## Linear axis with servo drive

**Who needs it, and why**
- Builders of handling and assembly machines need a level axis that arrives complete and bolts into the frame.
- The same axis must move light parts fast and place heavy fixtures slowly.

**What it must do**
- Usable stroke: at least 600 mm.
- Load face: at least 150 x 150 mm.
- Fast duty: up to 10 kg, top speed 5 m/s.
- Heavy duty: 200 kg, positioned at 0.3 m/s and 0.5 m/s².
- Thrust: 630 N steady, 820 N peak.
- Load on the moving part, without tipping moment: 2,000 N downward or 3,500 N sideways.
- Position is known again after a loss of power. The machine also gets a 24 V reference signal.

**Limits**
- Length 1,500 mm, width with the drive 600 mm, height 220 mm.
- Mass 50 kg, so that two people can lift it in.

**Surroundings**
- Indoors, dry, 5 to 40 °C, behind the machine's guard.
- No oil line to the axis.

**What it must fit**
- Frames and fixtures with 10 mm T-slots on a 45 mm grid. The axis rests on cross members.
- Servo motors with a 95 mm pilot, four holes on a 130 mm circle and a plain shaft of 24 x 50 mm.
- 400 V three-phase supply from a servo drive in the customer's cabinet.

**Volume**
- 1,000 axes a year.

**Design reasoning**

## Two duties, one drive

The heavy duty needs little thrust: 204 kg with the trolley x 0.5 m/s² = 102 N. It sets the guide, at 2,000 N. The fast duty sets the drive. Reaching 5 m/s halfway along a 690 mm stroke takes 5²/(2 x 0.345) = 36 m/s².

## Length budget and layout

A trolley of 180 mm, two belt connectors of 25 and buffers of 30 at each end use 290 mm. With 10 mm kept free at each end, a 600 mm stroke needs a 910 mm beam. Guide screws at 100 mm pitch make 1,000 the next even length: 710 mm between buffers, 690 usable. Two heads of 160 bring the axis to 1,320 mm.

| Choice | Taken | Alternative | Why it loses |
|---|---|---|---|
| Guide | Track rollers on ground rods | Ball rail and carriages | Carries more, but 5 m/s is at the limit of common carriages |
| Belt's return run | Through the beam | Under the beam | Runs over 120 mm apart: 820 N x 0.06 m = 49 Nm instead of 30, and the belt crosses the mounting face |
| Reduction | 3:1 | None | 630 N x 0.0366 m = 23 Nm steady from the motor itself |
| | | 5:1 | 6,520 rpm at 5 m/s; the motor allows 6,000 |
| Motor | Level, across the axis | Upright | 226 mm long, over the height limit by itself |
| | | Lengthwise beyond the head | 1,320 + 226 = 1,546 mm, too long |

## Rollers that spread the trolley

Two 12 mm hardened rods sit 78 mm apart in the guide profile. Four 35 mm rollers run outside them, 90 mm apart along and 121.5 across. Each sits on a bolt with 0.8 mm eccentricity, which takes out the play.

- Sideways, two rollers share 3,500 N: 1,750 N each, against a static rating of about 5 kN.
- Downward, each takes 500 N. The groove touches the rod at 30°, so each is also pushed outward with 500/tan 30° = 870 N.

That outward push bends the trolley profile. The walls round its four inner slots are therefore 4.5 mm, where the other slots have 2.2. The estimate is still 0.16 mm of spread a side at 2,000 N, to be tested.

## A belt between the strip and the cores

The belt is AT10, 30 mm wide, on 23 teeth: 230 mm a turn, pitch diameter 73.2. Its upper run clears the cover strip by 0.65 mm. It sags most at peak thrust with the trolley at the far end: the slack run of 0.82 m then keeps 820 N x 0.82/2.45 = 274 N and sags 1.7 N/m x (0.82 m)²/(8 x 274 N) = 0.5 mm. That leaves little room, so it is to be tested. Its lower run passes under the beam's upper core bosses, nearly 4 mm clear of them. With 20 teeth that run would lie 9.5 mm higher and hit them.

Each run is tightened to 820 N, so that neither goes slack at peak thrust. A run then pulls 1,640 N at most. Each belt end turns up round a nose of 12 mm radius inside its connector, where a toothed plate clamps four teeth.

## From 8 Nm to 630 N

| | Needed | Given |
|---|---|---|
| Steady | 630 N | 8 Nm x 3 x 0.97 / 0.0366 m = 636 N |
| Peak | 820 N, 30 Nm at the pulley | Motor limited to 30/(3 x 0.97) = 10.3 Nm |
| Speed | 5 m/s = 1,304 rpm | 3,913 rpm at the motor, of 6,000 |
| Drive bearings | 1,640 + 820 N on two | 6010, static rating about 16 kN each |

In the fast duty, payload, trolley and belt weigh 14.6 kg. The rotor counts as ½ x 2.2 kg x 0.0293² x 3²/0.0366² = 6.3 kg more. That makes 21 kg x 36 m/s² = 760 N before friction and the smaller turning parts. These count as some 2 kg more: 23 kg x 36 m/s² = 830 N, so 5 m/s is just missed. The motor gives its full 10.3 Nm meanwhile and needs pauses between strokes.

## Two heads from one profile

A solid head block weighs 0.160 x 0.100 x 0.151 m x 2,700 = 6.5 kg. A slice of a U-shaped extrusion starts at about 2.6 kg, with the room for the pulley already in it. The drive head is bored for the shaft bearings. The return head is slotted for an axle that moves 6 mm either way.

## Pieces, materials and processes

| Pieces | Material | Process, and what it asks |
|---|---|---|
| Beam, guide, trolley, cover strip, end panels | Aluminium 6063-T6 | Extruded: one section throughout |
| Head housings | Aluminium 6063-T6 | Extruded upright, milled: the pulley room is open at top and bottom, under covers |
| Rods | Stainless steel 420 | Induction hardened, ground |
| Roller block halves, 8 an axis | Aluminium A380 | Die cast in one die: draft, with pads, bores and seats machined |
| Pulleys | Aluminium 6061-T6 | Sawn from toothed bar, bored |
| Collars, pulley flanges, spacers, gearbox flange | Aluminium 6061-T6 | Turned |
| Hollow shaft | Steel C45 | Turned, ground, broached |
| Eccentric bolts | 42CrMo4 | Turned, seat off centre |
| Return axle, connector bolts, sleeves | 11SMnPb30 | Turned from bar |
| Belt connectors, motor adapter | Aluminium 6061-T6 | Milled |
| Clamp plates | Aluminium 6061-T6 | Extruded with their teeth, drilled |
| Covers; plugs and centring blocks | PA6-GF30; PA6 | Moulded: even walls, draft |
| Switch holder; actuator | DC01; S235 | Laser cut, bent |
| Felts | Felt | Die cut |

Bought: motor with encoder, gearbox, belt, track rollers, bearings, buffers, M12 switch, T-nuts and screws.

## Wiring and stops

Power and feedback enter at two M23 sockets on the motor, and the switch has its own M12 plug. No cable moves with the trolley. A multiturn absolute encoder is to keep the position, but the motor's order text doesn't ask for multiturn yet. The switch gives the 24 V reference. An earth stud sits in the drive head. The axis lies level, so there is no holding brake.

The servo drive keeps the trolley 10 mm off the buffers. These are meant for a slow overrun only, such as 200 kg at 0.3 m/s: ½ x 200 x 0.3² = 9 J on two buffers. No rating shows yet that they take it, so their successors below must be sized for it too.

## Assembly and service

1. Slide T-nuts into the beam, lay in the centring blocks, and screw down the guide with its rods.
2. Build the trolley, run it on from an open end, and set and lock the eccentrics.
3. Screw on both heads. Slide in the drive shaft, complete with pulley and bearings, from the motor side. Fit the return pulley and axle.
4. Screw the gearbox on from inside the head. Thread, clamp and tension the belt, then fit the motor.
5. Slide in the end panels, and only then tighten the axle nuts: they draw the cheeks together and pinch the panel's grooves.

To tighten the belt later, the covers and the return head's end panel must come off. That is the price of a closed head.

## Check against the brief

| Target | Verdict |
|---|---|
| Stroke 600 mm | 690 with the rubber buffers; whether shock absorbers leave 600 is to be worked out |
| Load face 150 x 150 mm | Met: 180 x 180 |
| 10 kg at 5 m/s | Just missed: 830 N and friction against 820 N; to be tested. Missed clearly, at 960 N, if shock absorbers cut the stroke to 600 mm |
| 200 kg; 2,000 N down | Thrust is ample; trolley spread to be tested |
| 3,500 N sideways | Rollers hold with a factor of 2.9; the whole path to be tested |
| 630 N steady | 636 N at the belt at low speed, before belt and roller friction, which takes more than those 6 N: missed, by how much is to be tested. Missed further near top speed, where motor torque falls |
| 820 N peak | 30 Nm at the pulley gives just 820 N, before friction: missed by what that takes, to be tested |
| 1,500 x 600 x 220 mm | Met: 1,320 x 517 x 188, over the motor's sockets |
| 50 kg | Met by estimate: 39.5 |
| 5 to 40 °C | Missed at 40 °C: the return pulley's 0.035 mm press on its bearings loses about 0.012, and at the loose end of its tolerance only 0.008 is there. It needs a tighter bore or a retaining compound. At 5 °C the beam has shrunk more than the belt's steel cords: the tension and sag left have to be worked out. The whole range is to be tested |
| No oil line | Met: sealed bearings, greased felts on the rods |
| Position and reference signal | Signal met: 1.5 mm gap, 4 mm switch range. Position open until the multiturn encoder is ordered: 690/230 x 3 = 9 motor turns |
| Slots, motor flange, supply | Met: 10.2 mm slots 45 apart; pilot 95, four M8 on 130, clamp hub 24; 400 V motor |
| 1,000 axes a year | 8,000 block halves a year suit a casting die; suppliers' capacity and assembly time have to be worked out |

Weak spots, of which I accept all but the first:
- The clamp has room for four belt teeth only, and its nose is tighter than a running belt would allow. The belt lies still on it, but the teeth bear only 880 N of the 1,640 N; friction and the plate's squeeze must hold the rest. This stays open until a pulsating pull test; if teeth or cords fail, the connector needs a larger nose and a longer clamp.
- The bottom covers reach 4 mm below the beam, so the axis needs cross members between the heads and can't lie on a flat bed.
- The motor's sockets stand 11 mm above the load face, so a load that overhangs the motor must clear them.

## Too little thrust, too soft a stop

Five changes aren't in the model below yet, and all five hold up its release. Two are named in the check above: the return pulley's hold on its bearings, and the order for a multiturn encoder. The other three:
- The motor must give 7.9 Nm plus friction's share steadily at 3,913 rpm. A longer one on the same flange has 83 mm of width to spare, but its heavier rotor burdens the fast duty.
- The torque limit must rise above 10.3 Nm, until friction leaves 820 N and 10 kg reach 5 m/s, which takes 23 kg x 5²/(2 x 0.3 m) = 960 N if the stroke shrinks to 600 mm. Belt tension, clamp and drive head have to be worked out for that pull.
- There are no limit switches, and on a power failure the motor brakes with shorted phases; whether that stops a 5 m/s run before the buffers is to be tested. Shock absorbers for ½ x 23 x 5² = 288 J, plus the heavier rotor's share, must replace the rubber buffers; their room over the pulleys, their force on heads and belt, and the stroke they cost have to be worked out.

design.py (build123d, millimetres) builds the pieces and their assembly, and ends with product, the parts list, where each made piece names the folder of its shop programs. Its other words: bodies: what moves as one, the first standing still; joins: how the copies of a body hold; joints: a tree, each at 0 in the pose drawn; flexible: thin and springy; stops: copies that meet at the end of a range; couples: gears, screws, belts and cables; cables: drawn only; order: each copy with the way it comes from, and how far; show: about six seconds of the product at work; stands: false if it is held, hung or bolted down; mounted: what a wall, door or bench holds; in_place: wound, tied or threaded where it sits; carries: the load of its use; yearly: how many are made in a year; spec: the ratings, loads, sizes and flows of such a product; drives: what moves each axis; tools: tool points with their payload; unit: two parts of one bought reducer or screw; tolerances: datums, sizes and fits that matter, by piece. Part 1 of 3:

FILE: design.py
"""Belt-driven cam roller axis, size 12, with planetary gearbox, servo motor and reference switch."""

from math import cos, degrees, radians, sin, tan

from build123d import *


# Slotted profiles: 45 grid, 10 slot, cores for M12
GRID = 45
CELL = GRID / 2
PROFILE_R, PROFILE_WALL = 3, 2.6
SLOT_W, SLOT_LIP, SLOT_DEPTH, SLOT_ROOM, SLOT_FLOOR = 10.2, 6, 12.5, 20, 12
SLOT_STEP, SLOT_WALL = 1, 2.2
BRIDGE_WALL = 4.5  # round the slots that have no core behind them: the rollers' spreading force crosses these walls
CORE_D, CORE_BOSS_D, CORNER_VOID = 10.2, 21, 8

# Beam
BEAM_L, BEAM_W, BEAM_BOTTOM = 1000, 2 * GRID, 4
BEAM_Z, BEAM_TOP = BEAM_BOTTOM + GRID, BEAM_BOTTOM + BEAM_W
BOLT_HOLE_D, BOLT_HOLE_DEPTH, BOLT_X = 17, 75, 18  # blind holes of the end connectors, from the far side through two cores
BOLT_D, BOLT_L, BOLT_SLOT = 16.8, BOLT_HOLE_DEPTH - 1, 2
BOLT_EYES = [BOLT_HOLE_DEPTH - CELL - k * GRID for k in range(2)]

# Guide profile, rods and cover strip
GUIDE_W, GUIDE_H, GUIDE_LEDGE, GUIDE_SEAT, GUIDE_LIP = 82, 30, 28.5, 18.5, 19
GUIDE_CHANNEL, GUIDE_GROOVE, GUIDE_PITCH, GUIDE_HOLE_D = 14, 4, 100, 8.5
GUIDE_SCREWS = [GUIDE_PITCH / 2 + k * GUIDE_PITCH for k in range(BEAM_L // GUIDE_PITCH)]
ROD_D, ROD_Y, ROD_H, ROD_CHAMFER = 12, 39, 20, 0.3
ROD_Z = BEAM_TOP + ROD_H
STRIP_W, STRIP_T, STRIP_CROWN = 63.4, 1.5, 1.4
STRIP_LEG, STRIP_BARB, STRIP_LEAD = 1, 0.35, 3
CENTRING_L, CENTRING_W, CENTRING_H, CENTRING_R = 91, 10, 6.6, 3  # 1 short of the room between two screws, as polyamide swells
CENTRING_WALL, CENTRING_RIB, CENTRING_CELLS = 1.8, 1, 6
CENTRING_PLACES = [x + GUIDE_PITCH / 2 for x in GUIDE_SCREWS[::2]]

# Trolley
TROLLEY_L, TROLLEY_W, TROLLEY_X, TROLLEY_Z = 180, 4 * GRID, 455, 154
OUTER_SLOT = 3 * CELL
TROLLEY_TAP = 26
SLEEVE_D, SLEEVE_BORE, SLEEVE_L, SLEEVE_SEAT, SLEEVE_PRESS, LEAD_IN = 10, 5, 11, 6, 0.025, 0.3
SLEEVE_AT = 16  # from a core to the sleeve in the end of its slot

# Roller blocks
BLOCK_L, BLOCK_W, BLOCK_GAP, HALF_H, BLOCK_DRAFT, CORE_DRAFT, CORE_R = 90, 45, 0.4, 17.5, 1.2, 3, 0.6
BLOCK_HOLE_D, BLOCK_CBORE_D, BLOCK_CBORE = 8.4, 15.2, 6
BLOCK_LIP_L, BLOCK_SLOT_W, BLOCK_SLOT_ROOM, BLOCK_SLOT_DEPTH, BLOCK_NOTCH = 55, 8, 16.6, 9, 3  # 8 slot
ROD_RELIEF = 1.3  # the block clears the rod at every setting of the eccentric
ROLLER_D, ROLLER_BORE, ROLLER_W, ROLLER_RING_D, ROLLER_REACH = 35, 12, 15.9, 18.5, 21.75  # track roller LFR5201-12
ROLLER_Y = ROD_Y + ROLLER_REACH - OUTER_SLOT
ROLLER_PLAY, ROLLER_PRELOAD = 0.01, 0.04  # on its seat; against the rod, set with the eccentric
CHAMBER_R, CHAMBER_H, PAD_D, PAD_H, PAD_CLEAR, SCREW_WAY_W = 19.2, 8.8, 20, ROLLER_W / 2, 0.3, 9.4
JOURNAL_D, UPPER_JOURNAL_D, JOURNAL_PLAY, JOURNAL_END, ECCENTRICITY, ECCENTRIC_KEY = 8, 16, 0.04, 17.3, 0.8, 4
JOURNAL_THREAD, KEY_PILOT_D, KEY_PILOT_L = 6, 4.1, 5.5
NUT_CBORE_D, NUT_CBORE, NUT_FACE_D, NUT_FACE_STOCK = 20, 6.2, 18, 0.5
FELT_X, FELT_T, FELT_H, FELT_CHANNEL_H = 37, 8, 10, 9
GREASE_Y, GREASE_L, FELT_WICK_H, FELT_PRESS = -13, 12, 13, 0.8
DOWEL_AT = (26, -14)
DOWEL_SLOT, DOWEL_SLOT_W = 0.4, SLEEVE_D + 2 * SLEEVE_PRESS  # the upper half's second seat is so much longer than wide, and slips over its sleeve

# Belt and pulleys: AT10
PITCH, TEETH, BELT_W, BELT_BACK, TOOTH_H, TOOTH_TIP, TOOTH_FLANK = 10, 23, 30, 2, 2.5, 5, 25
PULLEY_D, PULLEY_W, PULLEY_X, PULLEY_Z = 71.4, 32, 85, 92.7
GAP_W, GAP_DEPTH, GAP_ROOT_R, GAP_TIP_R = 5.2, 2.35, 0.5, 1.2  # AT10 groove with little play: the belt's teeth bed on its floor
BELT_R = PULLEY_D / 2 - GAP_DEPTH + TOOTH_H
RIM_D, RIM_T, RIM_FLARE, RIM_HOLE_D = 78, 2, 0.6, 3.4  # pulley flanges

# Belt connectors
CONNECTOR_T, CONNECTOR_R, CONNECTOR_EDGE = 25, 1.5, 1
M12_HOLE_D, M12_CBORE_D, CONNECTOR_CBORE = 13, 20, 7.2
PLUG_D, PLUG_H, PLUG_WALL, PLUG_Y, PLUG_PLAY = 18, 7, 1, 35, 0.2
PLUG_BEAD, PLUG_LEAD, PLUG_GROOVE_D, PLUG_GROOVE_W, PLUG_SLITS, PLUG_SLIT_W = 0.35, 1, 19, 2, 6, 2.4
PLUG_GATE_X = -(PLUG_D - PLUG_PLAY) / 2  # a flat on one finger's bead: the gate's vestige stands clear of the groove
POCKET_W, POCKET_TOP, POCKET_DEPTH, POCKET_R = 59, 20.5, 9.7, 3.5
CHANNEL_W, CHANNEL_DEPTH, NOSE_R, NOSE_PILOT = 32, 10.7, 12, 1
NOSE_X, NOSE_Z = CHANNEL_DEPTH + NOSE_R, NOSE_R - CELL - 0.1
CLAMP_W, CLAMP_TOP, CLAMP_FLOOR, CLAMP_TOE_X, CLAMP_SCREW_Y = 57, 19.3, 6, 12, 20
CLAMP_TEETH, CLAMP_TOOTH_Z, CORD_DEPTH = 4, 16, 1.25  # teeth in the clamp, the highest of them, and the cords under the belt's back
CLAMP_X = CHANNEL_DEPTH - BELT_BACK - TOOTH_H - CLAMP_FLOOR
CLAMP_TAP, CLAMP_DRILL = 12, 13.5

# Heads
HEAD_L, HEAD_W, HEAD_H, HEAD_BOW, COVER_T = 160, 100, 151, 10, 4
HEAD_TOP = COVER_T + HEAD_H
BOW_R = ((HEAD_W / 2) ** 2 + HEAD_BOW**2) / (2 * HEAD_BOW)
HEAD_WALL, HEAD_ROOM, CHEEK_FROM, CHEEK_TO = 12, 60, 28, 141
PANEL_W, PANEL_T, PANEL_PLAY, PANEL_RIBS, PANEL_RIB_PITCH = 83, 2.5, 0.2, 7, 7.5
TONGUE_X, TONGUE_T, TONGUE_L = 148.6, 2, 2.6
WINDOW_W, WINDOW_H, WINDOW_R, WINDOW_Z = 36, 12, 4.5, 35.5
FACE_D, FACE_DEPTH, FACE_PCD = 110, 0.5, 98
FACE_Y, FACE_PLAY = HEAD_W / 2 - FACE_DEPTH, 0.6
COVER_WALL, COVER_SCREW_X, COVER_SCREW_Y = 2.5, 82, 38
M4_TAP, M4_DRILL = 8.2, 9.4
SIDE_COVER_T, SIDE_GROOVES, SIDE_GROOVE_PITCH, SIDE_GROOVE_W, SIDE_GROOVE_END = 3, 5, 5.5, 3, 8
BUFFER_D, BUFFER_L, BUFFER_Z, THIN_NUT_H = 20, 30, 145, 4

# Drive shaft: bore 28 H7 with a DIN 6885 keyway, in two bearings 6010
SHAFT_D, SHAFT_L, SHAFT_BORE, KEY_W, KEYWAY_TO = 50, 94, 28, 8, 17.3
SEAT_D, SEAT_CHAMFER, BEARING_W, BEARING_Y, BEARING_PRESS = 80, 0.4, 16, 29, 0.01  # shaft k6; the outer rings slide in seats H7
SHOULDER_D, SHOULDER_Y, SEAT_LEAD, END_PLAY = 74, BEARING_Y + BEARING_W, 1, 0.2  # the bearings lie between this shoulder and the flange's spigot
PULLEY_BORE, PULLEY_PRESS, PULLEY_KEY_L = 53, 0.04, 25  # the toothed ring is pressed on over a key
COLLAR_D, COLLAR_PLAY, COLLAR_LEAD = 57, 0.1, 0.5
TIE_HOLE_D, TIE_CBORE_D = 6.6, 11
STUD_AT, STUD_FACE_D, STUD_FACE, STUD_TAP, STUD_DRILL, STUD_WASHER_T = (42, -HEAD_W / 2, 22), 16, 1.5, 12, 14.5, 0.7  # earth stud

# Return pulley on two bearings 6205, and its tensioner
AXLE_D, AXLE_L, AXLE_PLAY, AXLE_FLATS, AXLE_SLOT_PLAY = 15, 98, 0.04, 13, 0.1
FLATS_RUN_OUT = 2  # the narrow slot runs on at each end, for the corners of the axle's flats
AXLE_THREAD_D, AXLE_THREAD_L, AXLE_SHOULDER, AXLE_WASHER_T = 12, 6.3, 40, 2.5
SPACER_D, SPACER_SEAT_D, SPACER_PRESS, SPACER_PLAY, SPACER_LEAD = 32, 25, 0.01, 0.1, 1
IDLER_BORE, IDLER_PRESS, IDLER_BEARING_W = 52, 0.035, 15  # the middle of P7: the outer rings turn with the pulley
IDLER_GROOVE_D, IDLER_GROOVE_W, IDLER_CLIP_T = 55, 2.15, 2  # DIN 472 - 52
RIM_BORE, RIM_PCD, RIM_TAP, RIM_DRILL = 47, 59, 7, 8.5
TENSION_Y, TENSION_TRAVEL, NUT_POCKET_W, NUT_POCKET, COVER_POCKET = 35.2, 6, 28, 9, 2

# Gearbox flange, gearbox (pilot 80, bolt circle 100) and motor adapter
FLANGE_D, FLANGE_L, FLANGE_BORE, FLANGE_STEP = 118, 19.5, 62, 1
FLANGE_SPIGOT = FACE_Y - SHOULDER_Y - END_PLAY
FLANGE_CBORE_D, FLANGE_CBORE = 14, 7.5
GEAR_D, GEAR_FRONT_L, GEAR_L, GEAR_RATIO = 115, 35, 74, 3
GEAR_PILOT_D, GEAR_PILOT_L, GEAR_PCD, GEAR_SHAFT_L = 80, 4, 100, 60
GEAR_RING_D, GEAR_SUN_D, GEAR_TEETH_FROM, GEAR_TEETH_W = 90, 45, 45, 17
PLANET_D, PLANET_ORBIT = (GEAR_RING_D - GEAR_SUN_D) / 2, (GEAR_RING_D + GEAR_SUN_D) / 4
GEAR_SPIGOT_D, GEAR_BACK_PCD = 60, 80
KEY_L, KEY_H, KEY_SUNK, KEY_AT = 32, 7, 4, -40
HUB_D, HUB_AT, HUB_SCREW_X, HUB_SCREW_SEAT = 52, 110, 18.5, 7
ADAPTER_W, ADAPTER_L, ADAPTER_CORNER_D = 115, 58, 145
ADAPTER_FLOOR, ADAPTER_ROOM_D, ADAPTER_PILOT_L, ADAPTER_TAP, ADAPTER_DRILL, ACCESS_D = 12, 93, 4, 16, 19, 12

# Servo motor (pilot 95, bolt circle 130, shaft 24 x 50)
MOTOR_W, MOTOR_L, MOTOR_FLANGE_T, MOTOR_BODY_L, MOTOR_FLAT = 116, 226, 10, 171, 75
MOTOR_PILOT_D, MOTOR_PCD, MOTOR_SHAFT_D, MOTOR_SHAFT_L = 95, 130, 24, 50
STATOR_D, STATOR_BORE, STATOR_FROM, STATOR_TO = 100, 60, 40, 130
SHIELD_D, SHIELD_TO, CAP_D, CAP_SCREW_R = 84, 205, 80, 44
SOCKET_X, SOCKET_Y, SOCKET_AT, SOCKET_D, SOCKET_FROM, SOCKET_L = 17, 79, 184, 28, 205, 15
SOCKET_FOOT, LID_T, LID_NOTCHES, LID_NOTCH_STEP = 4, 4, 5, 22
GUSSET_L, GUSSET_FROM, CAP_TAB_W, CAP_BROW_W = 7, 12, 16, 50
EARTH_X = -SOCKET_X - 3.5
PLATE_L, PLATE_H, PLATE_AT = 76, 32, 59
TIE_ROD_AT, RIB_BOSS_X, SHIELD_HOLE_Y = (49, 30), 51, 18
WASHER_T = 1.6

# Reference switch M12 x 1, its holder and actuator
SWITCH_X, SWITCH_Y, SWITCH_TOP, SWITCH_L, SWITCH_CAP, SWITCH_GAP = 240, 62, 91.5, 70, 6, 1.5
SWITCH_WASHER_D, SWITCH_WASHER_T = 20.5, 1
SHEET_T, SHEET_R = 2.5, 2.5
HOLDER_W, HOLDER_H, HOLDER_REACH, HOLDER_TOP = 42, 44, 27, 61
HOLDER_SLOT_X, HOLDER_SLOT_W, HOLDER_SLOT_L, HOLDER_SLOT_Z, SWITCH_HOLE_D = 13.5, 6.6, 26, -26.5, 12.3
ACTUATOR_X, ACTUATOR_W, ACTUATOR_FOOT, ACTUATOR_SCREW_X, ACTUATOR_SCREW_Y, ACTUATOR_HOLE_D = 2, 20, 21, 14, 5, 4.5
ACTUATOR_H = TROLLEY_Z - CELL - SWITCH_TOP - SWITCH_GAP
ACTUATOR_FLAG, ACTUATOR_TAP, ACTUATOR_DRILL = 18, 8.7, 10

# Metric threads and heads: pitch, tap drill; head diameter, head height, key
THREAD = {3: (0.5, 2.5), 4: (0.7, 3.3), 6: (1, 5), 8: (1.25, 6.8), 12: (1.75, 10.2)}
CAP_HEAD = {6: (10, 6, 5), 8: (13, 8, 6)}  # ISO 4762
LOW_HEAD = {8: (13, 5, 5), 12: (18, 7, 8)}  # DIN 7984
BUTTON_HEAD = {3: (5.7, 1.65, 2), 4: (7.6, 2.2, 2.5), 6: (10.5, 3.3, 4), 8: (14, 4.4, 5)}  # ISO 7380
SUNK_HEAD = {4: (8.96, 2.48, 2.5), 6: (13.44, 3.72, 4)}  # ISO 10642

SIDES = (-1, 1)
UP = (Align.CENTER, Align.CENTER, Align.MIN)
DOWN = (Align.CENTER, Align.CENTER, Align.MAX)


# Shared sketches and features


def outline(points, radius=0, plane=Plane.XY):
    """A closed outline through points, with its corners rounded."""
    with BuildSketch(plane) as sketch:
        with BuildLine():
            if radius:
                FilletPolyline(*points, radius=radius, close=True)
            else:
                Polyline(*points, close=True)
        make_face()
    return sketch.sketch


def symmetric(half):
    """The points of a half outline and of its mirror image about the upright axis."""
    return [*half, *[(-u, v) for u, v in reversed(half)]]


def turned(points):
    """The half section, (radius, z), of a round piece."""
    return outline(points, plane=Plane.XZ)


def polar(radius, angle):
    return radius * cos(radians(angle)), radius * sin(radians(angle))


def bolt_circle(diameter, count, start=0):
    return [polar(diameter / 2, start + k * 360 / count) for k in range(count)]


def tapped_hole(d, tap, drill):
    """A blind tapped hole down from z = 0, with the drill's point."""
    core = THREAD[d][1] / 2
    with BuildPart() as hole:
        revolve(turned([(0, 0), (d / 2, 0), (d / 2, -tap), (core, -tap), (core, -drill), (0, -drill - core * tan(radians(20)))]), Axis.Z)
    return hole.part


def sleeve_seat():
    """The blind seat of a sleeve, down from z = 0, with its lead-in."""
    r = SLEEVE_D / 2
    with BuildPart() as seat:
        revolve(turned([(0, 0), (r + LEAD_IN, 0), (r, -LEAD_IN), (r, -SLEEVE_SEAT), (0, -SLEEVE_SEAT)]), Axis.Z)
    return seat.part


def sleeve_slot():
    """A sleeve's seat that is drawn out along x: its flanks locate the sleeve, and its length takes up the scatter of the distance to the next."""
    with BuildPart() as seat:
        for width, depth, taper in ((DOWEL_SLOT_W, SLEEVE_SEAT, 0), (DOWEL_SLOT_W + 2 * LEAD_IN, LEAD_IN, 45)):
            with BuildSketch():
                SlotCenterToCenter(DOWEL_SLOT, width)
            extrude(amount=-depth, taper=taper)
    return seat.part


def plug_seat():
    """The seat of a plug, down from z = 0, with the groove for its bead."""
    with BuildPart() as seat:
        Cylinder(PLUG_D / 2, PLUG_H, align=DOWN)
        with Locations((0, 0, -PLUG_H)):
            Cylinder(PLUG_GROOVE_D / 2, PLUG_GROOVE_W, align=UP)
    return seat.part


def slot_shape():
    """A 10 slot above a core at the origin."""
    mouth, room, floor = SLOT_W / 2, SLOT_ROOM / 2, CELL - SLOT_DEPTH
    return outline(symmetric([(SLOT_FLOOR / 2, floor), (room, floor + room - SLOT_FLOOR / 2), (room, CELL - SLOT_LIP), (mouth, CELL - SLOT_LIP),
                              (mouth, CELL - SLOT_STEP), (mouth + SLOT_STEP, CELL - SLOT_STEP), (mouth + SLOT_STEP, CELL + 1)]), 0.4)


def slot_wall(thickness):
    """The metal round a 10 slot."""
    room, floor = SLOT_ROOM / 2 + thickness, CELL - SLOT_DEPTH - thickness
    flat = SLOT_FLOOR / 2 + thickness * tan(radians(22.5))
    return outline(symmetric([(flat, floor), (room, floor + room - flat), (room, CELL)]))


def slotted_section(columns, rows):
    """A light strut profile of so many 45 cells, with a core in each corner cell."""
    width, height = columns * GRID, rows * GRID
    us = [(k + 0.5) * GRID - width / 2 for k in range(columns)]
    vs = [(k + 0.5) * GRID - height / 2 for k in range(rows)]
    slots = [Location((u, v), turn) for u in us for v, turn in ((vs[-1], 0), (vs[0], 180))]
    slots += [Location((u, v), turn) for v in vs for u, turn in ((us[0], 90), (us[-1], -90))]
    cores = [(u, v) for u in (us[0], us[-1]) for v in vs]
    void_inset, slot, wall, bridge = CORNER_VOID + 2 * SLOT_WALL, slot_shape(), slot_wall(SLOT_WALL), slot_wall(BRIDGE_WALL)
    with BuildSketch() as cavity:
        Rectangle(width - 2 * PROFILE_WALL, height - 2 * PROFILE_WALL)
        with GridLocations(width - CELL, height - CELL, 2, 2):
            Rectangle(CELL, CELL, mode=Mode.SUBTRACT)
        with Locations(*slots):
            add(wall, mode=Mode.SUBTRACT)
        with Locations(*cores):
            Circle(CORE_BOSS_D / 2, mode=Mode.SUBTRACT)
        for u in us[1:-1]:
            with Locations((u, 0)):
                Rectangle(PROFILE_WALL, height, mode=Mode.SUBTRACT)
            with Locations(Location((u, vs[-1]), 0), Location((u, vs[0]), 180)):
                add(bridge, mode=Mode.SUBTRACT)
        fillet(cavity.vertices(), 1)
    with BuildSketch() as section:
        RectangleRounded(width, height, PROFILE_R)
        add(cavity.sketch, mode=Mode.SUBTRACT)
        with Locations(*slots):
            add(slot, mode=Mode.SUBTRACT)
        with GridLocations(width - void_inset, height - void_inset, 2, 2):
            RectangleRounded(CORNER_VOID, CORNER_VOID, 1.5, mode=Mode.SUBTRACT)
        with Locations(*cores):
            Circle(CORE_D / 2, mode=Mode.SUBTRACT)
    return section.sketch


def ring(bore, outside, length, chamfer_by=0.0):
    """A plain ring that stands on z = 0."""
    with BuildPart() as piece:
        with BuildSketch():
            Circle(outside / 2)
            Circle(bore / 2, mode=Mode.SUBTRACT)
        extrude(amount=length)
        if chamfer_by:
            chamfer(piece.edges().filter_by(GeomType.CIRCLE), chamfer_by)
    return piece.part


# Track

BOLT_PLACES = [(x, GRID, level * CELL) for x in (BOLT_X, BEAM_L - BOLT_X) for level in SIDES]
GUIDE_HOLES = [(x, side * CELL) for side in SIDES for x in GUIDE_SCREWS]


def make_beam():
    with BuildPart() as beam:
        extrude(Plane.YZ * slotted_section(2, 2), BEAM_L, dir=(1, 0, 0))
        with Locations(*[Plane(place, z_dir=(0, 1, 0)) for place in BOLT_PLACES]):
            Cylinder(BOLT_HOLE_D / 2, BOLT_HOLE_DEPTH, align=DOWN, mode=Mode.SUBTRACT)
    return beam.part


def guide_section():
    edge, recess, groove, channel = GUIDE_W / 2, STRIP_W / 2 + 0.3, SLOT_W / 2, GUIDE_CHANNEL / 2
    with BuildSketch() as section:
        add(outline(symmetric([
            (CELL - groove, 0), (CELL - groove, GUIDE_GROOVE), (CELL + groove, GUIDE_GROOVE), (CELL + groove, 0), (edge, 0),
            (edge, GUIDE_H - 2), (edge - 3, GUIDE_H), (recess, GUIDE_H), (recess, GUIDE_LEDGE),
            (CELL + channel, GUIDE_LEDGE), (CELL + channel, GUIDE_SEAT), (CELL - channel, GUIDE_SEAT), (CELL - channel, GUIDE_LEDGE),
            (groove, GUIDE_LEDGE), (groove, GUIDE_LIP), (10, GUIDE_LIP), (10, 16), (8, 14)]), 0.5))
        with Locations((0, 7.2)):
            SlotOverall(28, 8.6, mode=Mode.SUBTRACT)
        with Locations(*[(side * 34.2, 7.2) for side in SIDES]):
            RectangleRounded(8.4, 8.6, 2, mode=Mode.SUBTRACT)
        with Locations(*[(side * ROD_Y, ROD_H) for side in SIDES]):
            Circle(ROD_D / 2, mode=Mode.SUBTRACT)
    return section.sketch


def make_guide_profile():
    with BuildPart() as guide:
        extrude(Plane.YZ * guide_section(), BEAM_L, dir=(1, 0, 0))
        with Locations(*GUIDE_HOLES):
            Hole(GUIDE_HOLE_D / 2)
    return guide.part


def make_guide_rod():
    with BuildPart() as rod:
        with BuildSketch(Plane.YZ):
            Circle(ROD_D / 2)
        extrude(amount=BEAM_L)
        chamfer(rod.edges().filter_by(GeomType.CIRCLE), ROD_CHAMFER)
    return rod.part


def strip_section():
    edge, leg, catch = STRIP_W / 2, SLOT_W / 2 - 0.05, GUIDE_LIP - GUIDE_LEDGE
    with BuildSketch() as section:
        with BuildLine():
            under = ThreePointArc((-edge, 0), (0, STRIP_CROWN), (edge, 0))
            over = ThreePointArc((edge, STRIP_T), (0, STRIP_CROWN + STRIP_T), (-edge, STRIP_T))
            Line(under @ 1, over @ 0)
            Line(over @ 1, under @ 0)
        make_face()
        with Locations((0, STRIP_CROWN + STRIP_T - STRIP_LEG)):  # the crown springs with the legs
            Rectangle(2 * (leg - STRIP_LEG), STRIP_T, align=(Align.CENTER, Align.MAX), mode=Mode.SUBTRACT)
        barbed = [(leg, 2), (leg - STRIP_LEG, 2), (leg - STRIP_LEG, catch - STRIP_LEAD), (leg - 0.2, catch - STRIP_LEAD),
                  (leg + STRIP_BARB, catch - 0.6), (leg + STRIP_BARB, catch), (leg, catch + STRIP_BARB)]
        mirror(add(outline(barbed)), Plane.YZ)
    return section.sketch


def make_cover_strip():
    with BuildPart() as strip:
        extrude(Plane.YZ * strip_section(), BEAM_L, dir=(1, 0, 0))
    return strip.part


def make_centring_block():
    """A key between beam and guide, ribbed from below. It lies on the necks of two T-nuts, shut in between their screws."""
    pitch = (CENTRING_L - 2 * CENTRING_WALL + CENTRING_RIB) / CENTRING_CELLS
    with BuildSketch() as cells:
        with GridLocations(pitch, 0, CENTRING_CELLS, 1):
            RectangleRounded(pitch - CENTRING_RIB, CENTRING_W - 2 * CENTRING_WALL, CENTRING_R - CENTRING_WALL)
    with BuildPart() as block:
        with BuildSketch():
            RectangleRounded(CENTRING_L, CENTRING_W, CENTRING_R)
        extrude(amount=CENTRING_H)
        draft(block.faces().filter_by(Axis.Z, reverse=True), Plane.XY, 0.5)
        chamfer(block.edges().group_by(Axis.Z)[-1], 0.3)
        add(cored_pocket(cells.sketch, CENTRING_H - CENTRING_WALL), mode=Mode.SUBTRACT)
    return block.part


def make_connector_bolt():
    """Barrel of a lengthwise end connector, for two screws. It lies level; its slot stays in reach, and a driver in it holds the threads in line."""
    with BuildPart() as bolt:
        Cylinder(BOLT_D / 2, BOLT_L, align=UP)
        chamfer(bolt.edges().filter_by(GeomType.CIRCLE), 0.5)
        with Locations(*[Plane.YZ * Pos(0, eye) for eye in BOLT_EYES]):
            Hole(4)
        with Locations((0, 0, BOLT_L)):
            Box(BOLT_D + 2, BOLT_SLOT, BOLT_SLOT, align=DOWN, mode=Mode.SUBTRACT)
    return bolt.part


def make_sleeve():
    with BuildPart() as sleeve:
        Cylinder((SLEEVE_D + SLEEVE_PRESS) / 2, SLEEVE_L, align=UP)
        chamfer(sleeve.edges().filter_by(GeomType.CIRCLE), 0.5)
        Hole(SLEEVE_BORE / 2)
    return sleeve.part


# Trolley


def make_trolley_profile():
    with BuildPart() as trolley:
        extrude(Plane.YZ.offset(-TROLLEY_L / 2) * slotted_section(4, 1), TROLLEY_L, dir=(1, 0, 0))
        with Locations(*[Plane((end * TROLLEY_L / 2, side * OUTER_SLOT, 0), z_dir=(end, 0, 0)) for end in SIDES for side in SIDES]):
            Cylinder(6, TROLLEY_TAP, align=DOWN, mode=Mode.SUBTRACT)
    return trolley.part


BLOCK_HOLES = [(end * CELL, 0) for end in SIDES]
BLOCK_SLEEVES = [(end * FELT_X, 0) for end in SIDES]
BLOCK_DOWELS = [(end * DOWEL_AT[0], DOWEL_AT[1]) for end in SIDES]


def block_body():
    """Half a roller block, solid: it stands on the rollers' plane, and +y points away from the rod."""
    with BuildPart() as body:
        with BuildSketch():
            RectangleRounded(BLOCK_L - BLOCK_GAP, BLOCK_W, 1.5)
        extrude(amount=HALF_H, taper=BLOCK_DRAFT)
        chamfer(body.edges().group_by(Axis.Z)[-1], 0.8)
    return body.part


def cored_pocket(sketch, depth):
    with BuildPart() as pocket:
        extrude(sketch, depth, taper=CORE_DRAFT)
        fillet(pocket.edges().group_by(Axis.Z)[-1], CORE_R)
    return pocket.part


def block_rooms():
    """What is hollow from the joint face: roller chamber, felt channels, grease pockets, the outer slot and the rod's relief.
    Each screw stands in a boss that runs down to the joint face, open only toward the roller."""
    face, lean = BLOCK_W / 2, tan(radians(CORE_DRAFT))
    floor, mouth, room = face - BLOCK_SLOT_DEPTH, BLOCK_SLOT_W / 2, BLOCK_SLOT_ROOM / 2
    with BuildSketch() as chamber:
        with Locations((0, ROLLER_Y - CHAMBER_R / 2)):
            SlotCenterToCenter(CHAMBER_R, 2 * CHAMBER_R, rotation=90)
    with BuildSketch() as reliefs:  # for the screws' shanks, and along the slot
        for x, y in BLOCK_HOLES:
            SlotCenterPoint((0.75 * x, 0.25 * ROLLER_Y), (x, y), SCREW_WAY_W)
        with Locations((0, 9.3)):
            SlotOverall(BLOCK_L - 5, 4)
    with BuildSketch() as pockets:  # grease pockets and coring
        with Locations(*[(end * (FELT_X + 0.3), GREASE_Y) for end in SIDES]):
            RectangleRounded(FELT_T + 2, GREASE_L, 2)
        with Locations(*BLOCK_DOWELS):
            Circle(SLEEVE_D / 2 - 0.4)
        with Locations(*[Location((end * 13.6, -13.7), 90 - end * 20) for end in SIDES]):
            SlotOverall(11.5, 6)
    with BuildPart() as rooms:
        for sketch, depth in ((chamber, CHAMBER_H), (reliefs, CHAMBER_H - 0.8), (pockets, HALF_H - 4.5)):
            add(cored_pocket(sketch.sketch, depth))
        with Locations((0, ROLLER_Y, PAD_H - 0.3)):
            Cone(PAD_D / 2 - 0.3, PAD_D / 2 + 1, 1.3, align=UP, mode=Mode.SUBTRACT)
        for end in SIDES:
            channel = symmetric([(FELT_T / 2 + lean * FELT_CHANNEL_H / 2, 0), (FELT_T / 2, FELT_CHANNEL_H / 2)])
            extrude(Pos(end * FELT_X, 0) * outline(channel, plane=Plane.XZ), face + 1, both=True)
            lip_gap = [(end * BLOCK_LIP_L / 2, 0), (end * BLOCK_L, 0), (end * BLOCK_L, room), (end * (BLOCK_LIP_L / 2 + lean * room), room)]
            extrude(outline(lip_gap, plane=Plane.XZ.offset(4 - face)), 5, dir=(0, 1, 0))
        slot = [(floor, 0), (face + 1, 0), (face + 1, mouth), (face - 2, mouth), (face - 2.3, room), (floor + 4, room), (floor + 0.3, 5)]
        rod_way = [(-face - 1, 0), (ROD_RELIEF - face, 0), (ROD_RELIEF - face - 0.2, 2), (-face - 1, 6.5)]
        for section in (slot, rod_way):
            extrude(outline(section, plane=Plane.YZ), BLOCK_L, both=True)
    return rooms.part


def block_recesses():
    """What is hollow from the outer face: seats for the screw heads and the nut, leads for the sleeves, and the centre notch."""
    top = Plane.XY.offset(HALF_H)
    with BuildPart() as recesses:
        for places, d, depth in ((BLOCK_HOLES, BLOCK_CBORE_D, BLOCK_CBORE), ([(0, ROLLER_Y)], NUT_CBORE_D, NUT_CBORE - NUT_FACE_STOCK),
                                 (BLOCK_SLEEVES, SLEEVE_D - 0.8, SLEEVE_SEAT)):
            with Locations(top), Locations(*places):
                Cone(d / 2 - depth * tan(radians(CORE_DRAFT + 1)), d / 2, depth, align=DOWN)
        with BuildSketch(top):  # coring behind the slot
            with Locations(*[(x, 14.8) for x, _ in BLOCK_HOLES]):
                RectangleRounded(37, 9, 2.5)
        extrude(amount=-5, taper=CORE_DRAFT + 1)
        floors = recesses.faces().filter_by(Plane.XY).filter_by_position(Axis.Z, 0, HALF_H - 1)
        fillet(floors.edges(), CORE_R)
        with Locations(*[(x, y, HALF_H - BLOCK_CBORE) for x, y in BLOCK_HOLES]):  # the screw holes are cored, and drilled to size
            Cone(BLOCK_HOLE_D / 2 - 0.7, BLOCK_HOLE_D / 2 - 0.4, HALF_H - BLOCK_CBORE - PAD_H, align=DOWN)
        notch = symmetric([(BLOCK_NOTCH / 2 - 0.5, HALF_H - BLOCK_NOTCH), (BLOCK_NOTCH / 2, HALF_H)])
        extrude(outline(notch, plane=Plane.XZ.offset(-BLOCK_W / 2)), BLOCK_W / 2, dir=(0, -1, 0))
    return recesses.part


def block_casting():
    with BuildPart() as casting:
        add(block_body())
        add(block_rooms(), mode=Mode.SUBTRACT)
        add(block_recesses(), mode=Mode.SUBTRACT)
    return casting.part


def bored_half(pad, journal, dowel_seats):
    """The casting with its pad faced, and bored for the eccentric, the screws and the dowel sleeves."""
    with BuildPart() as half:
        add(block_casting())
        with Locations((0, ROLLER_Y)):
            Cylinder(PAD_D / 2 + 2, pad, align=UP, mode=Mode.SUBTRACT)
        with Locations(Plane((0, ROLLER_Y, pad), z_dir=(0, 0, -1))):
            CounterSinkHole(journal / 2, journal / 2 + LEAD_IN, counter_sink_angle=90)
        with Locations(*BLOCK_HOLES):
            Hole(BLOCK_HOLE_D / 2)
        for (x, y), seat in zip(BLOCK_DOWELS, dowel_seats):
            with Locations(Pos(x, y) * Rot(180, 0, 0)):
                add(seat, mode=Mode.SUBTRACT)
    return half.part


def make_block_half():
    """The lower half: the roller's inner ring is drawn onto its pad, against a washer on a faced seat."""
    with BuildPart() as half:
        add(bored_half(PAD_H, JOURNAL_D, (sleeve_seat(), sleeve_seat())))
        with Locations((0, ROLLER_Y, HALF_H)):
            Cylinder(NUT_FACE_D / 2, NUT_CBORE, align=DOWN, mode=Mode.SUBTRACT)
    return half.part


def make_upper_block_half():
    """The same casting; it steadies the eccentric's large journal, and stands clear of the roller. A round seat and a slot locate it on the dowel sleeves."""
    with BuildPart() as half:
        add(bored_half(PAD_H + PAD_CLEAR, UPPER_JOURNAL_D, (sleeve_seat(), sleeve_slot())))
        with Locations(*[(x, y, HALF_H) for x, y in BLOCK_SLEEVES]):
            add(sleeve_seat(), mode=Mode.SUBTRACT)
    return half.part


def make_eccentric_bolt():
    """The large journal is its head, and bears on the roller's inner ring. The seat is shorter than the ring, so the lock nut clamps the ring.
    Its lower end has an M8 x 1 thread, and a socket to turn it by."""
    with BuildPart() as bolt:
        with Locations((0, 0, PAD_H)):
            Cylinder((UPPER_JOURNAL_D - JOURNAL_PLAY) / 2, JOURNAL_END - PAD_H, align=UP)
            Cylinder((JOURNAL_D - JOURNAL_PLAY) / 2, JOURNAL_END + PAD_H, align=DOWN)
        ends = bolt.edges().filter_by(GeomType.CIRCLE).sort_by(Axis.Z)
        chamfer([ends[0], ends[-1]], 0.6)
        with Locations((ECCENTRICITY, 0, PAD_H)):
            Cylinder((ROLLER_BORE - ROLLER_PLAY) / 2, ROLLER_W - PAD_CLEAR, align=DOWN)
        chamfer(bolt.edges().filter_by(GeomType.CIRCLE).group_by(SortBy.RADIUS)[-3].sort_by(Axis.Z)[0], 0.4)
        with BuildSketch(Plane.XY.offset(-JOURNAL_END)):
            RegularPolygon(ECCENTRIC_KEY / 2, 6, major_radius=False)
        extrude(amount=ECCENTRIC_KEY, mode=Mode.SUBTRACT)
        pilot, floor = KEY_PILOT_D / 2, KEY_PILOT_L - JOURNAL_END
        revolve(turned([(0, -JOURNAL_END), (pilot, -JOURNAL_END), (pilot, floor), (0, floor + pilot * tan(radians(20)))]), Axis.Z, mode=Mode.SUBTRACT)
    return bolt.part


def felt_outline():
    """From the rod's centre outward; its hollow end presses on the rod, and its wick catches in the grease pocket."""
    reach = OUTER_SLOT + BLOCK_W / 2 - BLOCK_SLOT_DEPTH - ROD_Y
    with BuildSketch() as sketch:
        with Locations((ROD_D / 2 - 2, 0)):
            Rectangle(reach - ROD_D / 2 + 2, FELT_H, align=(Align.MIN, Align.CENTER))
        with Locations((OUTER_SLOT + GREASE_Y - ROD_Y, 0)):
            RectangleRounded(GREASE_L - 0.6, FELT_WICK_H, 0.8)
        with Locations((-FELT_PRESS, 0)):
            Circle(ROD_D / 2, mode=Mode.SUBTRACT)
    return sketch.sketch


def make_felt():
    with BuildPart() as felt:
        extrude(felt_outline(), FELT_T)
    return felt.part


CONNECTOR_SLEEVES = [(side * y, z) for side in SIDES for y, z in ((OUTER_SLOT, SLEEVE_AT), (OUTER_SLOT + SLEEVE_AT, 0))]
ACTUATOR_SCREWS = [(ACTUATOR_SCREW_X, side * ACTUATOR_SCREW_Y) for side in SIDES]


def nose_relief():
    """Rounds the lower edge of the pocket's floor, where the belt turns up."""
    reach, width = NOSE_R + NOSE_PILOT, CLAMP_W
    with BuildSketch(Plane.XZ) as quarter:
        Rectangle(reach, NOSE_R, align=(Align.MIN, Align.MAX))
        with Locations((reach, 0)):
            Circle(NOSE_R, mode=Mode.SUBTRACT)
    with BuildPart() as relief:
        extrude(Pos(NOSE_X - reach, -width / 2, NOSE_Z) * quarter.sketch, width, dir=(0, 1, 0))
        for side in SIDES:
            centre = (NOSE_X - reach, side * width / 2, NOSE_Z)
            revolve(Pos(centre) * quarter.sketch, Axis(centre, (0, 0, side)), 180)
    return relief.part


def make_belt_connector():
    """x = 0 lies on the trolley's end face."""
    with BuildPart() as connector:
        with BuildSketch(Plane.YZ):
            RectangleRounded(TROLLEY_W, GRID, CONNECTOR_R)
        extrude(amount=CONNECTOR_T)
        fillet(connector.edges().group_by(Axis.X)[-1], CONNECTOR_EDGE)
        for width, depth in ((POCKET_W, POCKET_DEPTH), (CHANNEL_W, CHANNEL_DEPTH)):
            with BuildSketch(Plane.YZ):
                with Locations((0, POCKET_TOP)):
                    RectangleRounded(width, 2 * GRID, POCKET_R, align=(Align.CENTER, Align.MAX))
            extrude(amount=depth, mode=Mode.SUBTRACT)
        add(nose_relief(), mode=Mode.SUBTRACT)
        with Locations(Plane.YZ.offset(CONNECTOR_T)):
            with GridLocations(2 * OUTER_SLOT, 0, 2, 1):
                CounterBoreHole(M12_HOLE_D / 2, M12_CBORE_D / 2, CONNECTOR_CBORE)
            with GridLocations(2 * PLUG_Y, 0, 2, 1):
                Hole(BLOCK_HOLE_D / 2)
                add(plug_seat(), mode=Mode.SUBTRACT)
        with Locations(*[Plane((0, y, z), z_dir=(-1, 0, 0)) for y, z in CONNECTOR_SLEEVES]):
            add(sleeve_seat(), mode=Mode.SUBTRACT)
        with Locations(*[Plane((POCKET_DEPTH, side * CLAMP_SCREW_Y, 0), z_dir=(-1, 0, 0)) for side in SIDES]):
            add(tapped_hole(6, CLAMP_TAP, CLAMP_DRILL), mode=Mode.SUBTRACT)
        with Locations(*[Plane((ACTUATOR_X + x, SWITCH_Y + y, -CELL), z_dir=(0, 0, -1)) for x, y in ACTUATOR_SCREWS]):
            add(tapped_hole(4, ACTUATOR_TAP, ACTUATOR_DRILL), mode=Mode.SUBTRACT)
    return connector.part


def tooth_shape():
    """An AT10 tooth that points to -y from its root on y = 0."""
    tip = TOOTH_TIP / 2
    return outline(symmetric([(tip, -TOOTH_H), (tip + (TOOTH_H + 0.5) * tan(radians(TOOTH_FLANK)), 0.5)]))


def end_tooth(k):
    """The place of the belt's k-th tooth from its end: down the channel, and on round the nose."""
    z = CLAMP_TOOTH_Z - k * PITCH
    turn = degrees(max(NOSE_Z - z, 0) / (NOSE_R + CORD_DEPTH))
    return Location((NOSE_X, max(z, NOSE_Z)), turn) * Location((-NOSE_R - BELT_BACK, 0), -90)


def clamp_section():
    """Its toe follows the belt round the nose. It bears on the belt alone, 1 clear of the pocket's floor, so its screws squeeze the belt."""
    with BuildSketch() as section:
        add(outline([(CLAMP_X, CLAMP_TOP), (CLAMP_X, -CELL), (CLAMP_TOE_X, -CELL), (CLAMP_TOE_X, CLAMP_TOP)], 0.5))
        with Locations((NOSE_X, NOSE_Z + GRID / 2)):
            SlotCenterToCenter(GRID, 2 * (NOSE_R + BELT_BACK), rotation=90, mode=Mode.SUBTRACT)
        with Locations(*[end_tooth(k) for k in range(CLAMP_TEETH)]):
            add(tooth_shape(), mode=Mode.SUBTRACT)
    return section.sketch


def make_clamp_plate():
    with BuildPart() as plate:
        extrude(Plane.XZ * clamp_section(), CLAMP_W / 2, both=True)
        with Locations(*[Plane((CLAMP_X, side * CLAMP_SCREW_Y, 0), z_dir=(-1, 0, 0)) for side in SIDES]):
            CounterSinkHole(TIE_HOLE_D / 2, SUNK_HEAD[6][0] / 2, counter_sink_angle=90)
    return plate.part


def plug_body():
    r, bead = (PLUG_D - PLUG_PLAY) / 2, PLUG_D / 2 + PLUG_BEAD
    with BuildPart() as body:
        revolve(turned([(0, PLUG_H), (r - 0.6, PLUG_H), (r - 0.05, PLUG_H - 0.6), (r, PLUG_GROOVE_W + PLUG_PLAY / 2), (bead, PLUG_GROOVE_W - PLUG_BEAD),
                        (bead, PLUG_LEAD), (r - 0.1, 0), (0, 0)]), Axis.Z)
        with Locations((PLUG_GATE_X, 0)):
            Box(PLUG_WALL, PLUG_D, PLUG_H, align=(Align.MAX, Align.CENTER, Align.MIN), mode=Mode.SUBTRACT)
    return body.part


def plug_rooms():
    """The hollow, the slits that part the skirt into springy fingers, and a notch to prise it out by."""
    depth = PLUG_H - PLUG_WALL
    with BuildPart() as rooms:
        with BuildSketch():
            Circle((PLUG_D - PLUG_PLAY) / 2 - PLUG_WALL)
        extrude(amount=depth, taper=1)
        fillet(rooms.edges().sort_by(Axis.Z)[-1], 0.5)
        slit = outline(symmetric([(PLUG_SLIT_W / 2, 0), (PLUG_SLIT_W / 2 - 0.3, depth - 0.6)]), plane=Plane.XZ)
        for k in range(PLUG_SLITS // 2):
            extrude(Rot(0, 0, k * 360 / PLUG_SLITS) * slit, PLUG_D, both=True)
        with BuildSketch(), Locations((0, -PLUG_D / 2)):
            Rectangle(PLUG_SLIT_W + 0.6, 4.4)
        extrude(amount=PLUG_H + 1, taper=3)
    return rooms.part


def make_plug():
    with BuildPart() as plug:
        add(plug_body())
        add(plug_rooms(), mode=Mode.SUBTRACT)
    return plug.part


# Heads: x runs outward from the beam's end

HEAD_SCREWS = [(side * CELL, BEAM_Z + level * CELL) for side in SIDES for level in SIDES]
HEAD_SLEEVES = [(side * (CELL + SLEEVE_AT), BEAM_Z - CELL) for side in SIDES]
HEAD_BUFFERS = [(side * CELL, BUFFER_Z) for side in SIDES]
HEAD_WINDOWS = [(0, PULLEY_Z + run * WINDOW_Z) for run in SIDES]
COVER_SCREWS = [(COVER_SCREW_X, side * COVER_SCREW_Y) for side in SIDES]
FACE_HOLES = bolt_circle(FACE_PCD, 3)
FACE_HOLES_TURNED = bolt_circle(FACE_PCD, 3, 180)


def head_face(side):
    """The round seating face on one side of a head, looking outward."""
    return Plane((PULLEY_X, side * FACE_Y, PULLEY_Z), x_dir=(1, 0, 0), z_dir=(0, side, 0))


def head_outline():
    corner = HEAD_L - HEAD_BOW
    with BuildSketch() as sketch:
        with BuildLine():
            Polyline((corner, HEAD_W / 2), (0, HEAD_W / 2), (0, -HEAD_W / 2), (corner, -HEAD_W / 2))
            ThreePointArc((corner, -HEAD_W / 2), (HEAD_L, 0), (corner, HEAD_W / 2))
        make_face()
        fillet(sketch.vertices(), 2)
    return sketch.sketch


def head_section():
    """A U, open toward the outer end, with a groove in each cheek for the end panel."""
    wide, narrow = HEAD_W / 2 - HEAD_WALL, HEAD_ROOM / 2
    room = symmetric([(wide, HEAD_WALL), (wide, CHEEK_FROM), (narrow, CHEEK_FROM), (narrow, CHEEK_TO), (PANEL_W / 2, CHEEK_TO), (PANEL_W / 2, HEAD_L + 5)])
    with BuildSketch() as section:
        add(head_outline())
        add(outline(room, 0.8), rotation=-90, mode=Mode.SUBTRACT)
        with Locations((TONGUE_X, 0)):
            RectangleRounded(TONGUE_T + 2 * PANEL_PLAY, PANEL_W + 2 * (TONGUE_L + PANEL_PLAY), 0.5, mode=Mode.SUBTRACT)
    return section.sketch


def head_housing():
    """What both housings share: belt windows, holes toward the beam and the two seating faces."""
    with BuildPart() as housing:
        extrude(Plane.XY.offset(COVER_T) * head_section(), HEAD_H, dir=(0, 0, 1))
        with BuildSketch(Plane.YZ):
            with Locations(*HEAD_WINDOWS):
                RectangleRounded(WINDOW_W, WINDOW_H, WINDOW_R)
            with Locations(*HEAD_SCREWS):
                Circle(GUIDE_HOLE_D / 2)
            with Locations(*HEAD_BUFFERS):
                Circle(4)
        extrude(amount=HEAD_WALL, mode=Mode.SUBTRACT)
        with Locations(*[Plane((0, y, z), z_dir=(-1, 0, 0)) for y, z in HEAD_SLEEVES]):
            add(sleeve_seat(), mode=Mode.SUBTRACT)
        with Locations(*[Plane((x, y, z), z_dir=(0, 0, way)) for x, y in COVER_SCREWS for z, way in ((COVER_T, -1), (HEAD_TOP, 1))]):
            add(tapped_hole(4, M4_TAP, M4_DRILL), mode=Mode.SUBTRACT)
        with Locations(*[head_face(side) for side in SIDES]):
            Cylinder((FACE_D + FACE_PLAY) / 2, 1, align=UP, mode=Mode.SUBTRACT)
    return housing.part


def make_drive_housing():
    """The shaft slides in through the +y cheek, up to a shoulder in the -y cheek.
    The gearbox is screwed to the +y cheek from inside; screws and key pass through the -y cheek."""
    with BuildPart() as housing:
        add(head_housing())
        with Locations(head_face(1)):
            Cylinder(SEAT_D / 2, FACE_Y + SHOULDER_Y, align=DOWN, mode=Mode.SUBTRACT)
        with Locations(head_face(-1)):
            Hole(SHOULDER_D / 2)
            with Locations(*FACE_HOLES):
                CounterBoreHole(TIE_HOLE_D / 2, TIE_CBORE_D / 2, FACE_Y)
            with Locations(*FACE_HOLES_TURNED):
                add(tapped_hole(4, M4_TAP, M4_DRILL), mode=Mode.SUBTRACT)
        for side, mouth in ((-1, SHOULDER_D), (1, SEAT_D)):
            with Locations(head_face(side)):
                Cone(mouth / 2 - SEAT_CHAMFER, mouth / 2 + SEAT_CHAMFER, 2 * SEAT_CHAMFER, align=DOWN, mode=Mode.SUBTRACT)
                with Locations((0, 0, HEAD_ROOM / 2 - FACE_Y)):
                    Cone(SEAT_D / 2 + SEAT_LEAD, SEAT_D / 2 - SEAT_LEAD, 2 * SEAT_LEAD, align=UP, mode=Mode.SUBTRACT)
        with Locations(Plane(STUD_AT, z_dir=(0, -1, 0))):
            Cylinder(STUD_FACE_D / 2, STUD_FACE, align=DOWN, mode=Mode.SUBTRACT)
            with Locations((0, 0, -STUD_FACE)):
                add(tapped_hole(6, STUD_TAP, STUD_DRILL), mode=Mode.SUBTRACT)
    return housing.part


AXLE_SLOT_L, NUT_POCKET_L = AXLE_D + 2 * TENSION_TRAVEL + 1, NUT_POCKET_W + 2 * TENSION_TRAVEL
AXLE_SLOTS = {-1: (AXLE_SLOT_L, AXLE_D + AXLE_SLOT_PLAY), 1: (AXLE_SLOT_L + 2 * FLATS_RUN_OUT, AXLE_FLATS + AXLE_SLOT_PLAY)}


def make_return_housing():
    """The axle goes in through the wide slot, and its flats run in the narrow one."""
    with BuildPart() as housing:
        add(head_housing())
        for side in SIDES:
            for length, width, depth in ((*AXLE_SLOTS[side], FACE_Y), (NUT_POCKET_L, NUT_POCKET_W, NUT_POCKET)):
                with BuildSketch(head_face(side)):
                    SlotOverall(length, width)
                extrude(amount=-depth, mode=Mode.SUBTRACT)
        with Locations(*[head_face(side) for side in SIDES]):
            Cylinder(SHOULDER_D / 2, COVER_POCKET, align=DOWN, mode=Mode.SUBTRACT)
            with Locations(*FACE_HOLES):
                add(tapped_hole(4, M4_TAP, M4_DRILL), mode=Mode.SUBTRACT)
        with BuildSketch(Plane.YZ.offset(PULLEY_X)):
            with Locations(*[(side * TENSION_Y, PULLEY_Z) for side in SIDES]):
                Circle(TIE_HOLE_D / 2)
        extrude(amount=CHEEK_TO - PULLEY_X, mode=Mode.SUBTRACT)
    return housing.part


def panel_section():
    edge, centre = PANEL_W / 2 - PANEL_PLAY, (HEAD_L - BOW_R, 0)
    back = TONGUE_X - TONGUE_T / 2
    with BuildSketch() as hollow:
        with Locations(centre):
            Circle(BOW_R - PANEL_T)
        Rectangle(3 * HEAD_L, 2 * (edge - PANEL_T), mode=Mode.INTERSECT)
    with BuildSketch() as section:
        with Locations((back, 0)):
            Rectangle(HEAD_L, 2 * edge, align=(Align.MIN, Align.CENTER))
        with Locations(centre):
            Circle(BOW_R, mode=Mode.INTERSECT)
        with Locations((TONGUE_X, 0)):
            RectangleRounded(TONGUE_T, PANEL_W + 2 * TONGUE_L, 0.5)
        add(hollow.sketch, mode=Mode.SUBTRACT)
        step = degrees(PANEL_RIB_PITCH / BOW_R)
        with Locations(centre), PolarLocations(BOW_R + 1.3, PANEL_RIBS, -step * (PANEL_RIBS - 1) / 2, step * PANEL_RIBS):
            Circle(2, mode=Mode.SUBTRACT)
    return section.sketch


def make_end_panel():
    with BuildPart() as panel:
        extrude(panel_section(), HEAD_H, dir=(0, 0, 1))
    return panel.part

def make_head_cover():
    rib_h = COVER_T - COVER_WALL
    with BuildSketch() as pockets:  # ribbed underside
        offset(head_outline(), -COVER_WALL, kind=Kind.INTERSECTION)
        Rectangle(3 * HEAD_L, 1.4, mode=Mode.SUBTRACT)
        with Locations((COVER_SCREW_X, 0)), GridLocations(COVER_SCREW_X / 2, 0, 3, 1):
            Rectangle(1.4, HEAD_W, mode=Mode.SUBTRACT)
        with Locations(*COVER_SCREWS):
            Circle(5, mode=Mode.SUBTRACT)
    with BuildPart() as cover:
        extrude(head_outline(), COVER_T, dir=(0, 0, 1), taper=1)
        fillet(cover.edges().group_by(Axis.Z)[-1], 1.2)
        extrude(pockets.sketch, rib_h, dir=(0, 0, 1), mode=Mode.SUBTRACT)
        fillet(cover.edges().filter_by_position(Axis.Z, rib_h - 0.01, rib_h + 0.01), CORE_R)
        with Locations(*[(x, y, COVER_T) for x, y in COVER_SCREWS]):
            CounterSinkHole(2.25, SUNK_HEAD[4][0] / 2, counter_sink_angle=90)
    return cover.part


def make_side_cover():
    spigot = SHOULDER_D / 2 - 0.2
    with BuildPart() as cover:
        Cone(FACE_D / 2, FACE_D / 2 - 0.1, SIDE_COVER_T, align=UP)
        fillet(cover.edges().sort_by(Axis.Z)[-1], 0.6)
        revolve(turned([(spigot, 0), (spigot - 0.3, -1.5), (spigot - 1.5, -1.5), (spigot - 1.8, 0)]), Axis.Z)
        with BuildSketch(Plane.XY.offset(SIDE_COVER_T)):
            with Locations((SIDE_GROOVE_END - FACE_D / 2, 0)), GridLocations(0, SIDE_GROOVE_PITCH, 1, SIDE_GROOVES):
                SlotOverall(FACE_D, SIDE_GROOVE_W)
        extrude(amount=-0.8, mode=Mode.SUBTRACT)
        with Locations(polar(FACE_D / 2 + 2, -40)):  # notch to prise it off by
            Hole(4)
        with Locations(*[(x, y, SIDE_COVER_T) for x, y in FACE_HOLES]):
            CounterSinkHole(2.25, SUNK_HEAD[4][0] / 2, counter_sink_angle=90)
    return cover.part


def toothed_section():
    """Stock toothed bar AT10, with a tooth on +x."""
    floor, depth = PULLEY_D / 2 - GAP_DEPTH, GAP_DEPTH + 1
    gap = outline(symmetric([(GAP_W / 2, floor), (GAP_W / 2 + depth * tan(radians(TOOTH_FLANK)), floor + depth)]))
    with BuildSketch() as section:
        Circle(PULLEY_D / 2)
        with PolarLocations(0, TEETH, 90):
            add(gap, mode=Mode.SUBTRACT)
        corners = section.vertices().group_by(lambda corner: Vector(corner).length, tol_digits=3)
        fillet([corner for corner in corners[-1] if abs(corner.Y) > 0.01], GAP_TIP_R)
        fillet(section.vertices().group_by(lambda corner: Vector(corner).length, tol_digits=3)[0], GAP_ROOT_R)
    return section.sketch


def toothed_ring(bore):
    with BuildPart() as pulley:
        extrude(toothed_section(), PULLEY_W / 2, both=True)
        Hole(bore / 2)
        chamfer([edge for edge in pulley.edges().filter_by(GeomType.CIRCLE) if edge.is_closed], 0.5)
    return pulley.part


PULLEY_KEYWAY_TO = PULLEY_BORE / 2 + KEYWAY_TO - SHAFT_BORE / 2


def make_drive_pulley():
    with BuildPart() as pulley:
        add(toothed_ring(PULLEY_BORE))
        Box(PULLEY_KEYWAY_TO, KEY_W, PULLEY_W, align=(Align.MIN, Align.CENTER, Align.CENTER), mode=Mode.SUBTRACT)
    return pulley.part


def pulley_key_outline():
    """On the -x side of the shaft, opposite the keyway of its bore."""
    with BuildSketch(Plane.ZY.offset(PULLEY_BORE / 2 - KEY_SUNK)) as sketch:
        SlotOverall(PULLEY_KEY_L, KEY_W)
    return sketch.sketch


def make_pulley_key():
    with BuildPart() as key:
        extrude(pulley_key_outline(), KEY_H)
    return key.part


def make_hollow_shaft():
    with BuildPart() as shaft:
        Cylinder((SHAFT_D + BEARING_PRESS) / 2, SHAFT_L)
        Cylinder((PULLEY_BORE + PULLEY_PRESS) / 2, PULLEY_W)
        chamfer(shaft.edges().filter_by(GeomType.CIRCLE).group_by(SortBy.RADIUS)[-1], 0.5)
        Hole(SHAFT_BORE / 2)
        ends = shaft.edges().group_by(Axis.Z)
        chamfer(ends[0] + ends[-1], 1)
        extrude(pulley_key_outline(), KEY_H, mode=Mode.SUBTRACT)
        Box(KEYWAY_TO, KEY_W, SHAFT_L, align=(Align.MIN, Align.CENTER, Align.CENTER), mode=Mode.SUBTRACT)
    return shaft.part


COLLAR_L = BEARING_Y - PULLEY_W / 2


def make_flange_collar():
    """Guides the belt, and spaces the bearing from the teeth."""
    bore = (SHAFT_D + COLLAR_PLAY) / 2
    with BuildPart() as collar:
        revolve(turned([(bore + COLLAR_LEAD, 0), (PULLEY_D / 2, 0), (RIM_D / 2, RIM_FLARE), (RIM_D / 2, RIM_T), (COLLAR_D / 2, RIM_T),
                        (COLLAR_D / 2, COLLAR_L), (bore, COLLAR_L), (bore, COLLAR_LEAD)]), Axis.Z)
    return collar.part


RIM_HOLES = bolt_circle(RIM_PCD, 3)


def make_return_pulley():
    with BuildPart() as pulley:
        add(toothed_ring(IDLER_BORE - IDLER_PRESS))
        Cylinder(IDLER_GROOVE_D / 2, IDLER_GROOVE_W, mode=Mode.SUBTRACT)
        with Locations(*[Plane((x, y, side * PULLEY_W / 2), z_dir=(0, 0, side)) for x, y in RIM_HOLES for side in SIDES]):
            add(tapped_hole(3, RIM_TAP, RIM_DRILL), mode=Mode.SUBTRACT)
    return pulley.part


def make_pulley_flange():
    with BuildPart() as flange:
        revolve(turned([(RIM_BORE / 2, 0), (PULLEY_D / 2, 0), (RIM_D / 2, RIM_FLARE), (RIM_D / 2, RIM_T), (RIM_BORE / 2, RIM_T)]), Axis.Z)
        with Locations(*RIM_HOLES):
            Hole(RIM_HOLE_D / 2)
    return flange.part


AXLE_FLATS_FROM = HEAD_ROOM / 2 - 2 * SPACER_PLAY


def make_return_axle():
    """Its flats line the cross threads up with the tension screws. A nut on each end draws the cheeks onto the spacers, which squares and locks it."""
    r, end = (AXLE_D - AXLE_PLAY) / 2, AXLE_THREAD_D / 2
    half = [(r, AXLE_SHOULDER - 1), (r - 1, AXLE_SHOULDER), (end, AXLE_SHOULDER), (end, AXLE_L / 2 - 1), (end - 1, AXLE_L / 2), (0, AXLE_L / 2)]
    with BuildPart() as axle:
        revolve(turned([*half, *[(u, -z) for u, z in reversed(half)]]), Axis.Z)
        with Locations((0, 0, -AXLE_FLATS_FROM)), GridLocations(0, AXLE_FLATS + AXLE_D, 1, 2):
            Box(AXLE_D, AXLE_D, AXLE_L, align=DOWN, mode=Mode.SUBTRACT)
        with Locations(Plane.YZ), GridLocations(0, 2 * TENSION_Y, 1, 2):
            Hole(3)
    return axle.part


SPACER_L = HEAD_ROOM / 2 - SPACER_PLAY


def make_axle_spacer():
    """A collared bush, pressed into a bearing's inner ring. The two meet in the pulley's middle, at z = 0, and make one bore for the axle."""
    bore, seat, rim, shoulder = AXLE_D / 2, (SPACER_SEAT_D + SPACER_PRESS) / 2, SPACER_D / 2, PULLEY_W / 2
    with BuildPart() as spacer:
        revolve(turned([(bore + SPACER_LEAD, 0), (seat - 0.5, 0), (seat, 0.5), (seat, shoulder), (rim, shoulder), (rim, SPACER_L - 0.5), (rim - 0.5, SPACER_L),
                        (bore + SPACER_LEAD, SPACER_L), (bore, SPACER_L - SPACER_LEAD), (bore, SPACER_LEAD)]), Axis.Z)
    return spacer.part


# Drive: z runs outward from the head, y is up

GEAR_HOLES = bolt_circle(GEAR_PCD, 4, 45)
GEAR_BACK_HOLES = bolt_circle(GEAR_BACK_PCD, 4)
MOTOR_HOLES = bolt_circle(MOTOR_PCD, 4, 45)
PLANETS = bolt_circle(2 * PLANET_ORBIT, 3)
CAP_SCREWS = bolt_circle(2 * CAP_SCREW_R, 4, 45)
PILOT_PLAY = 0.04
FLANGE_RECESS = GEAR_PILOT_L + 0.5
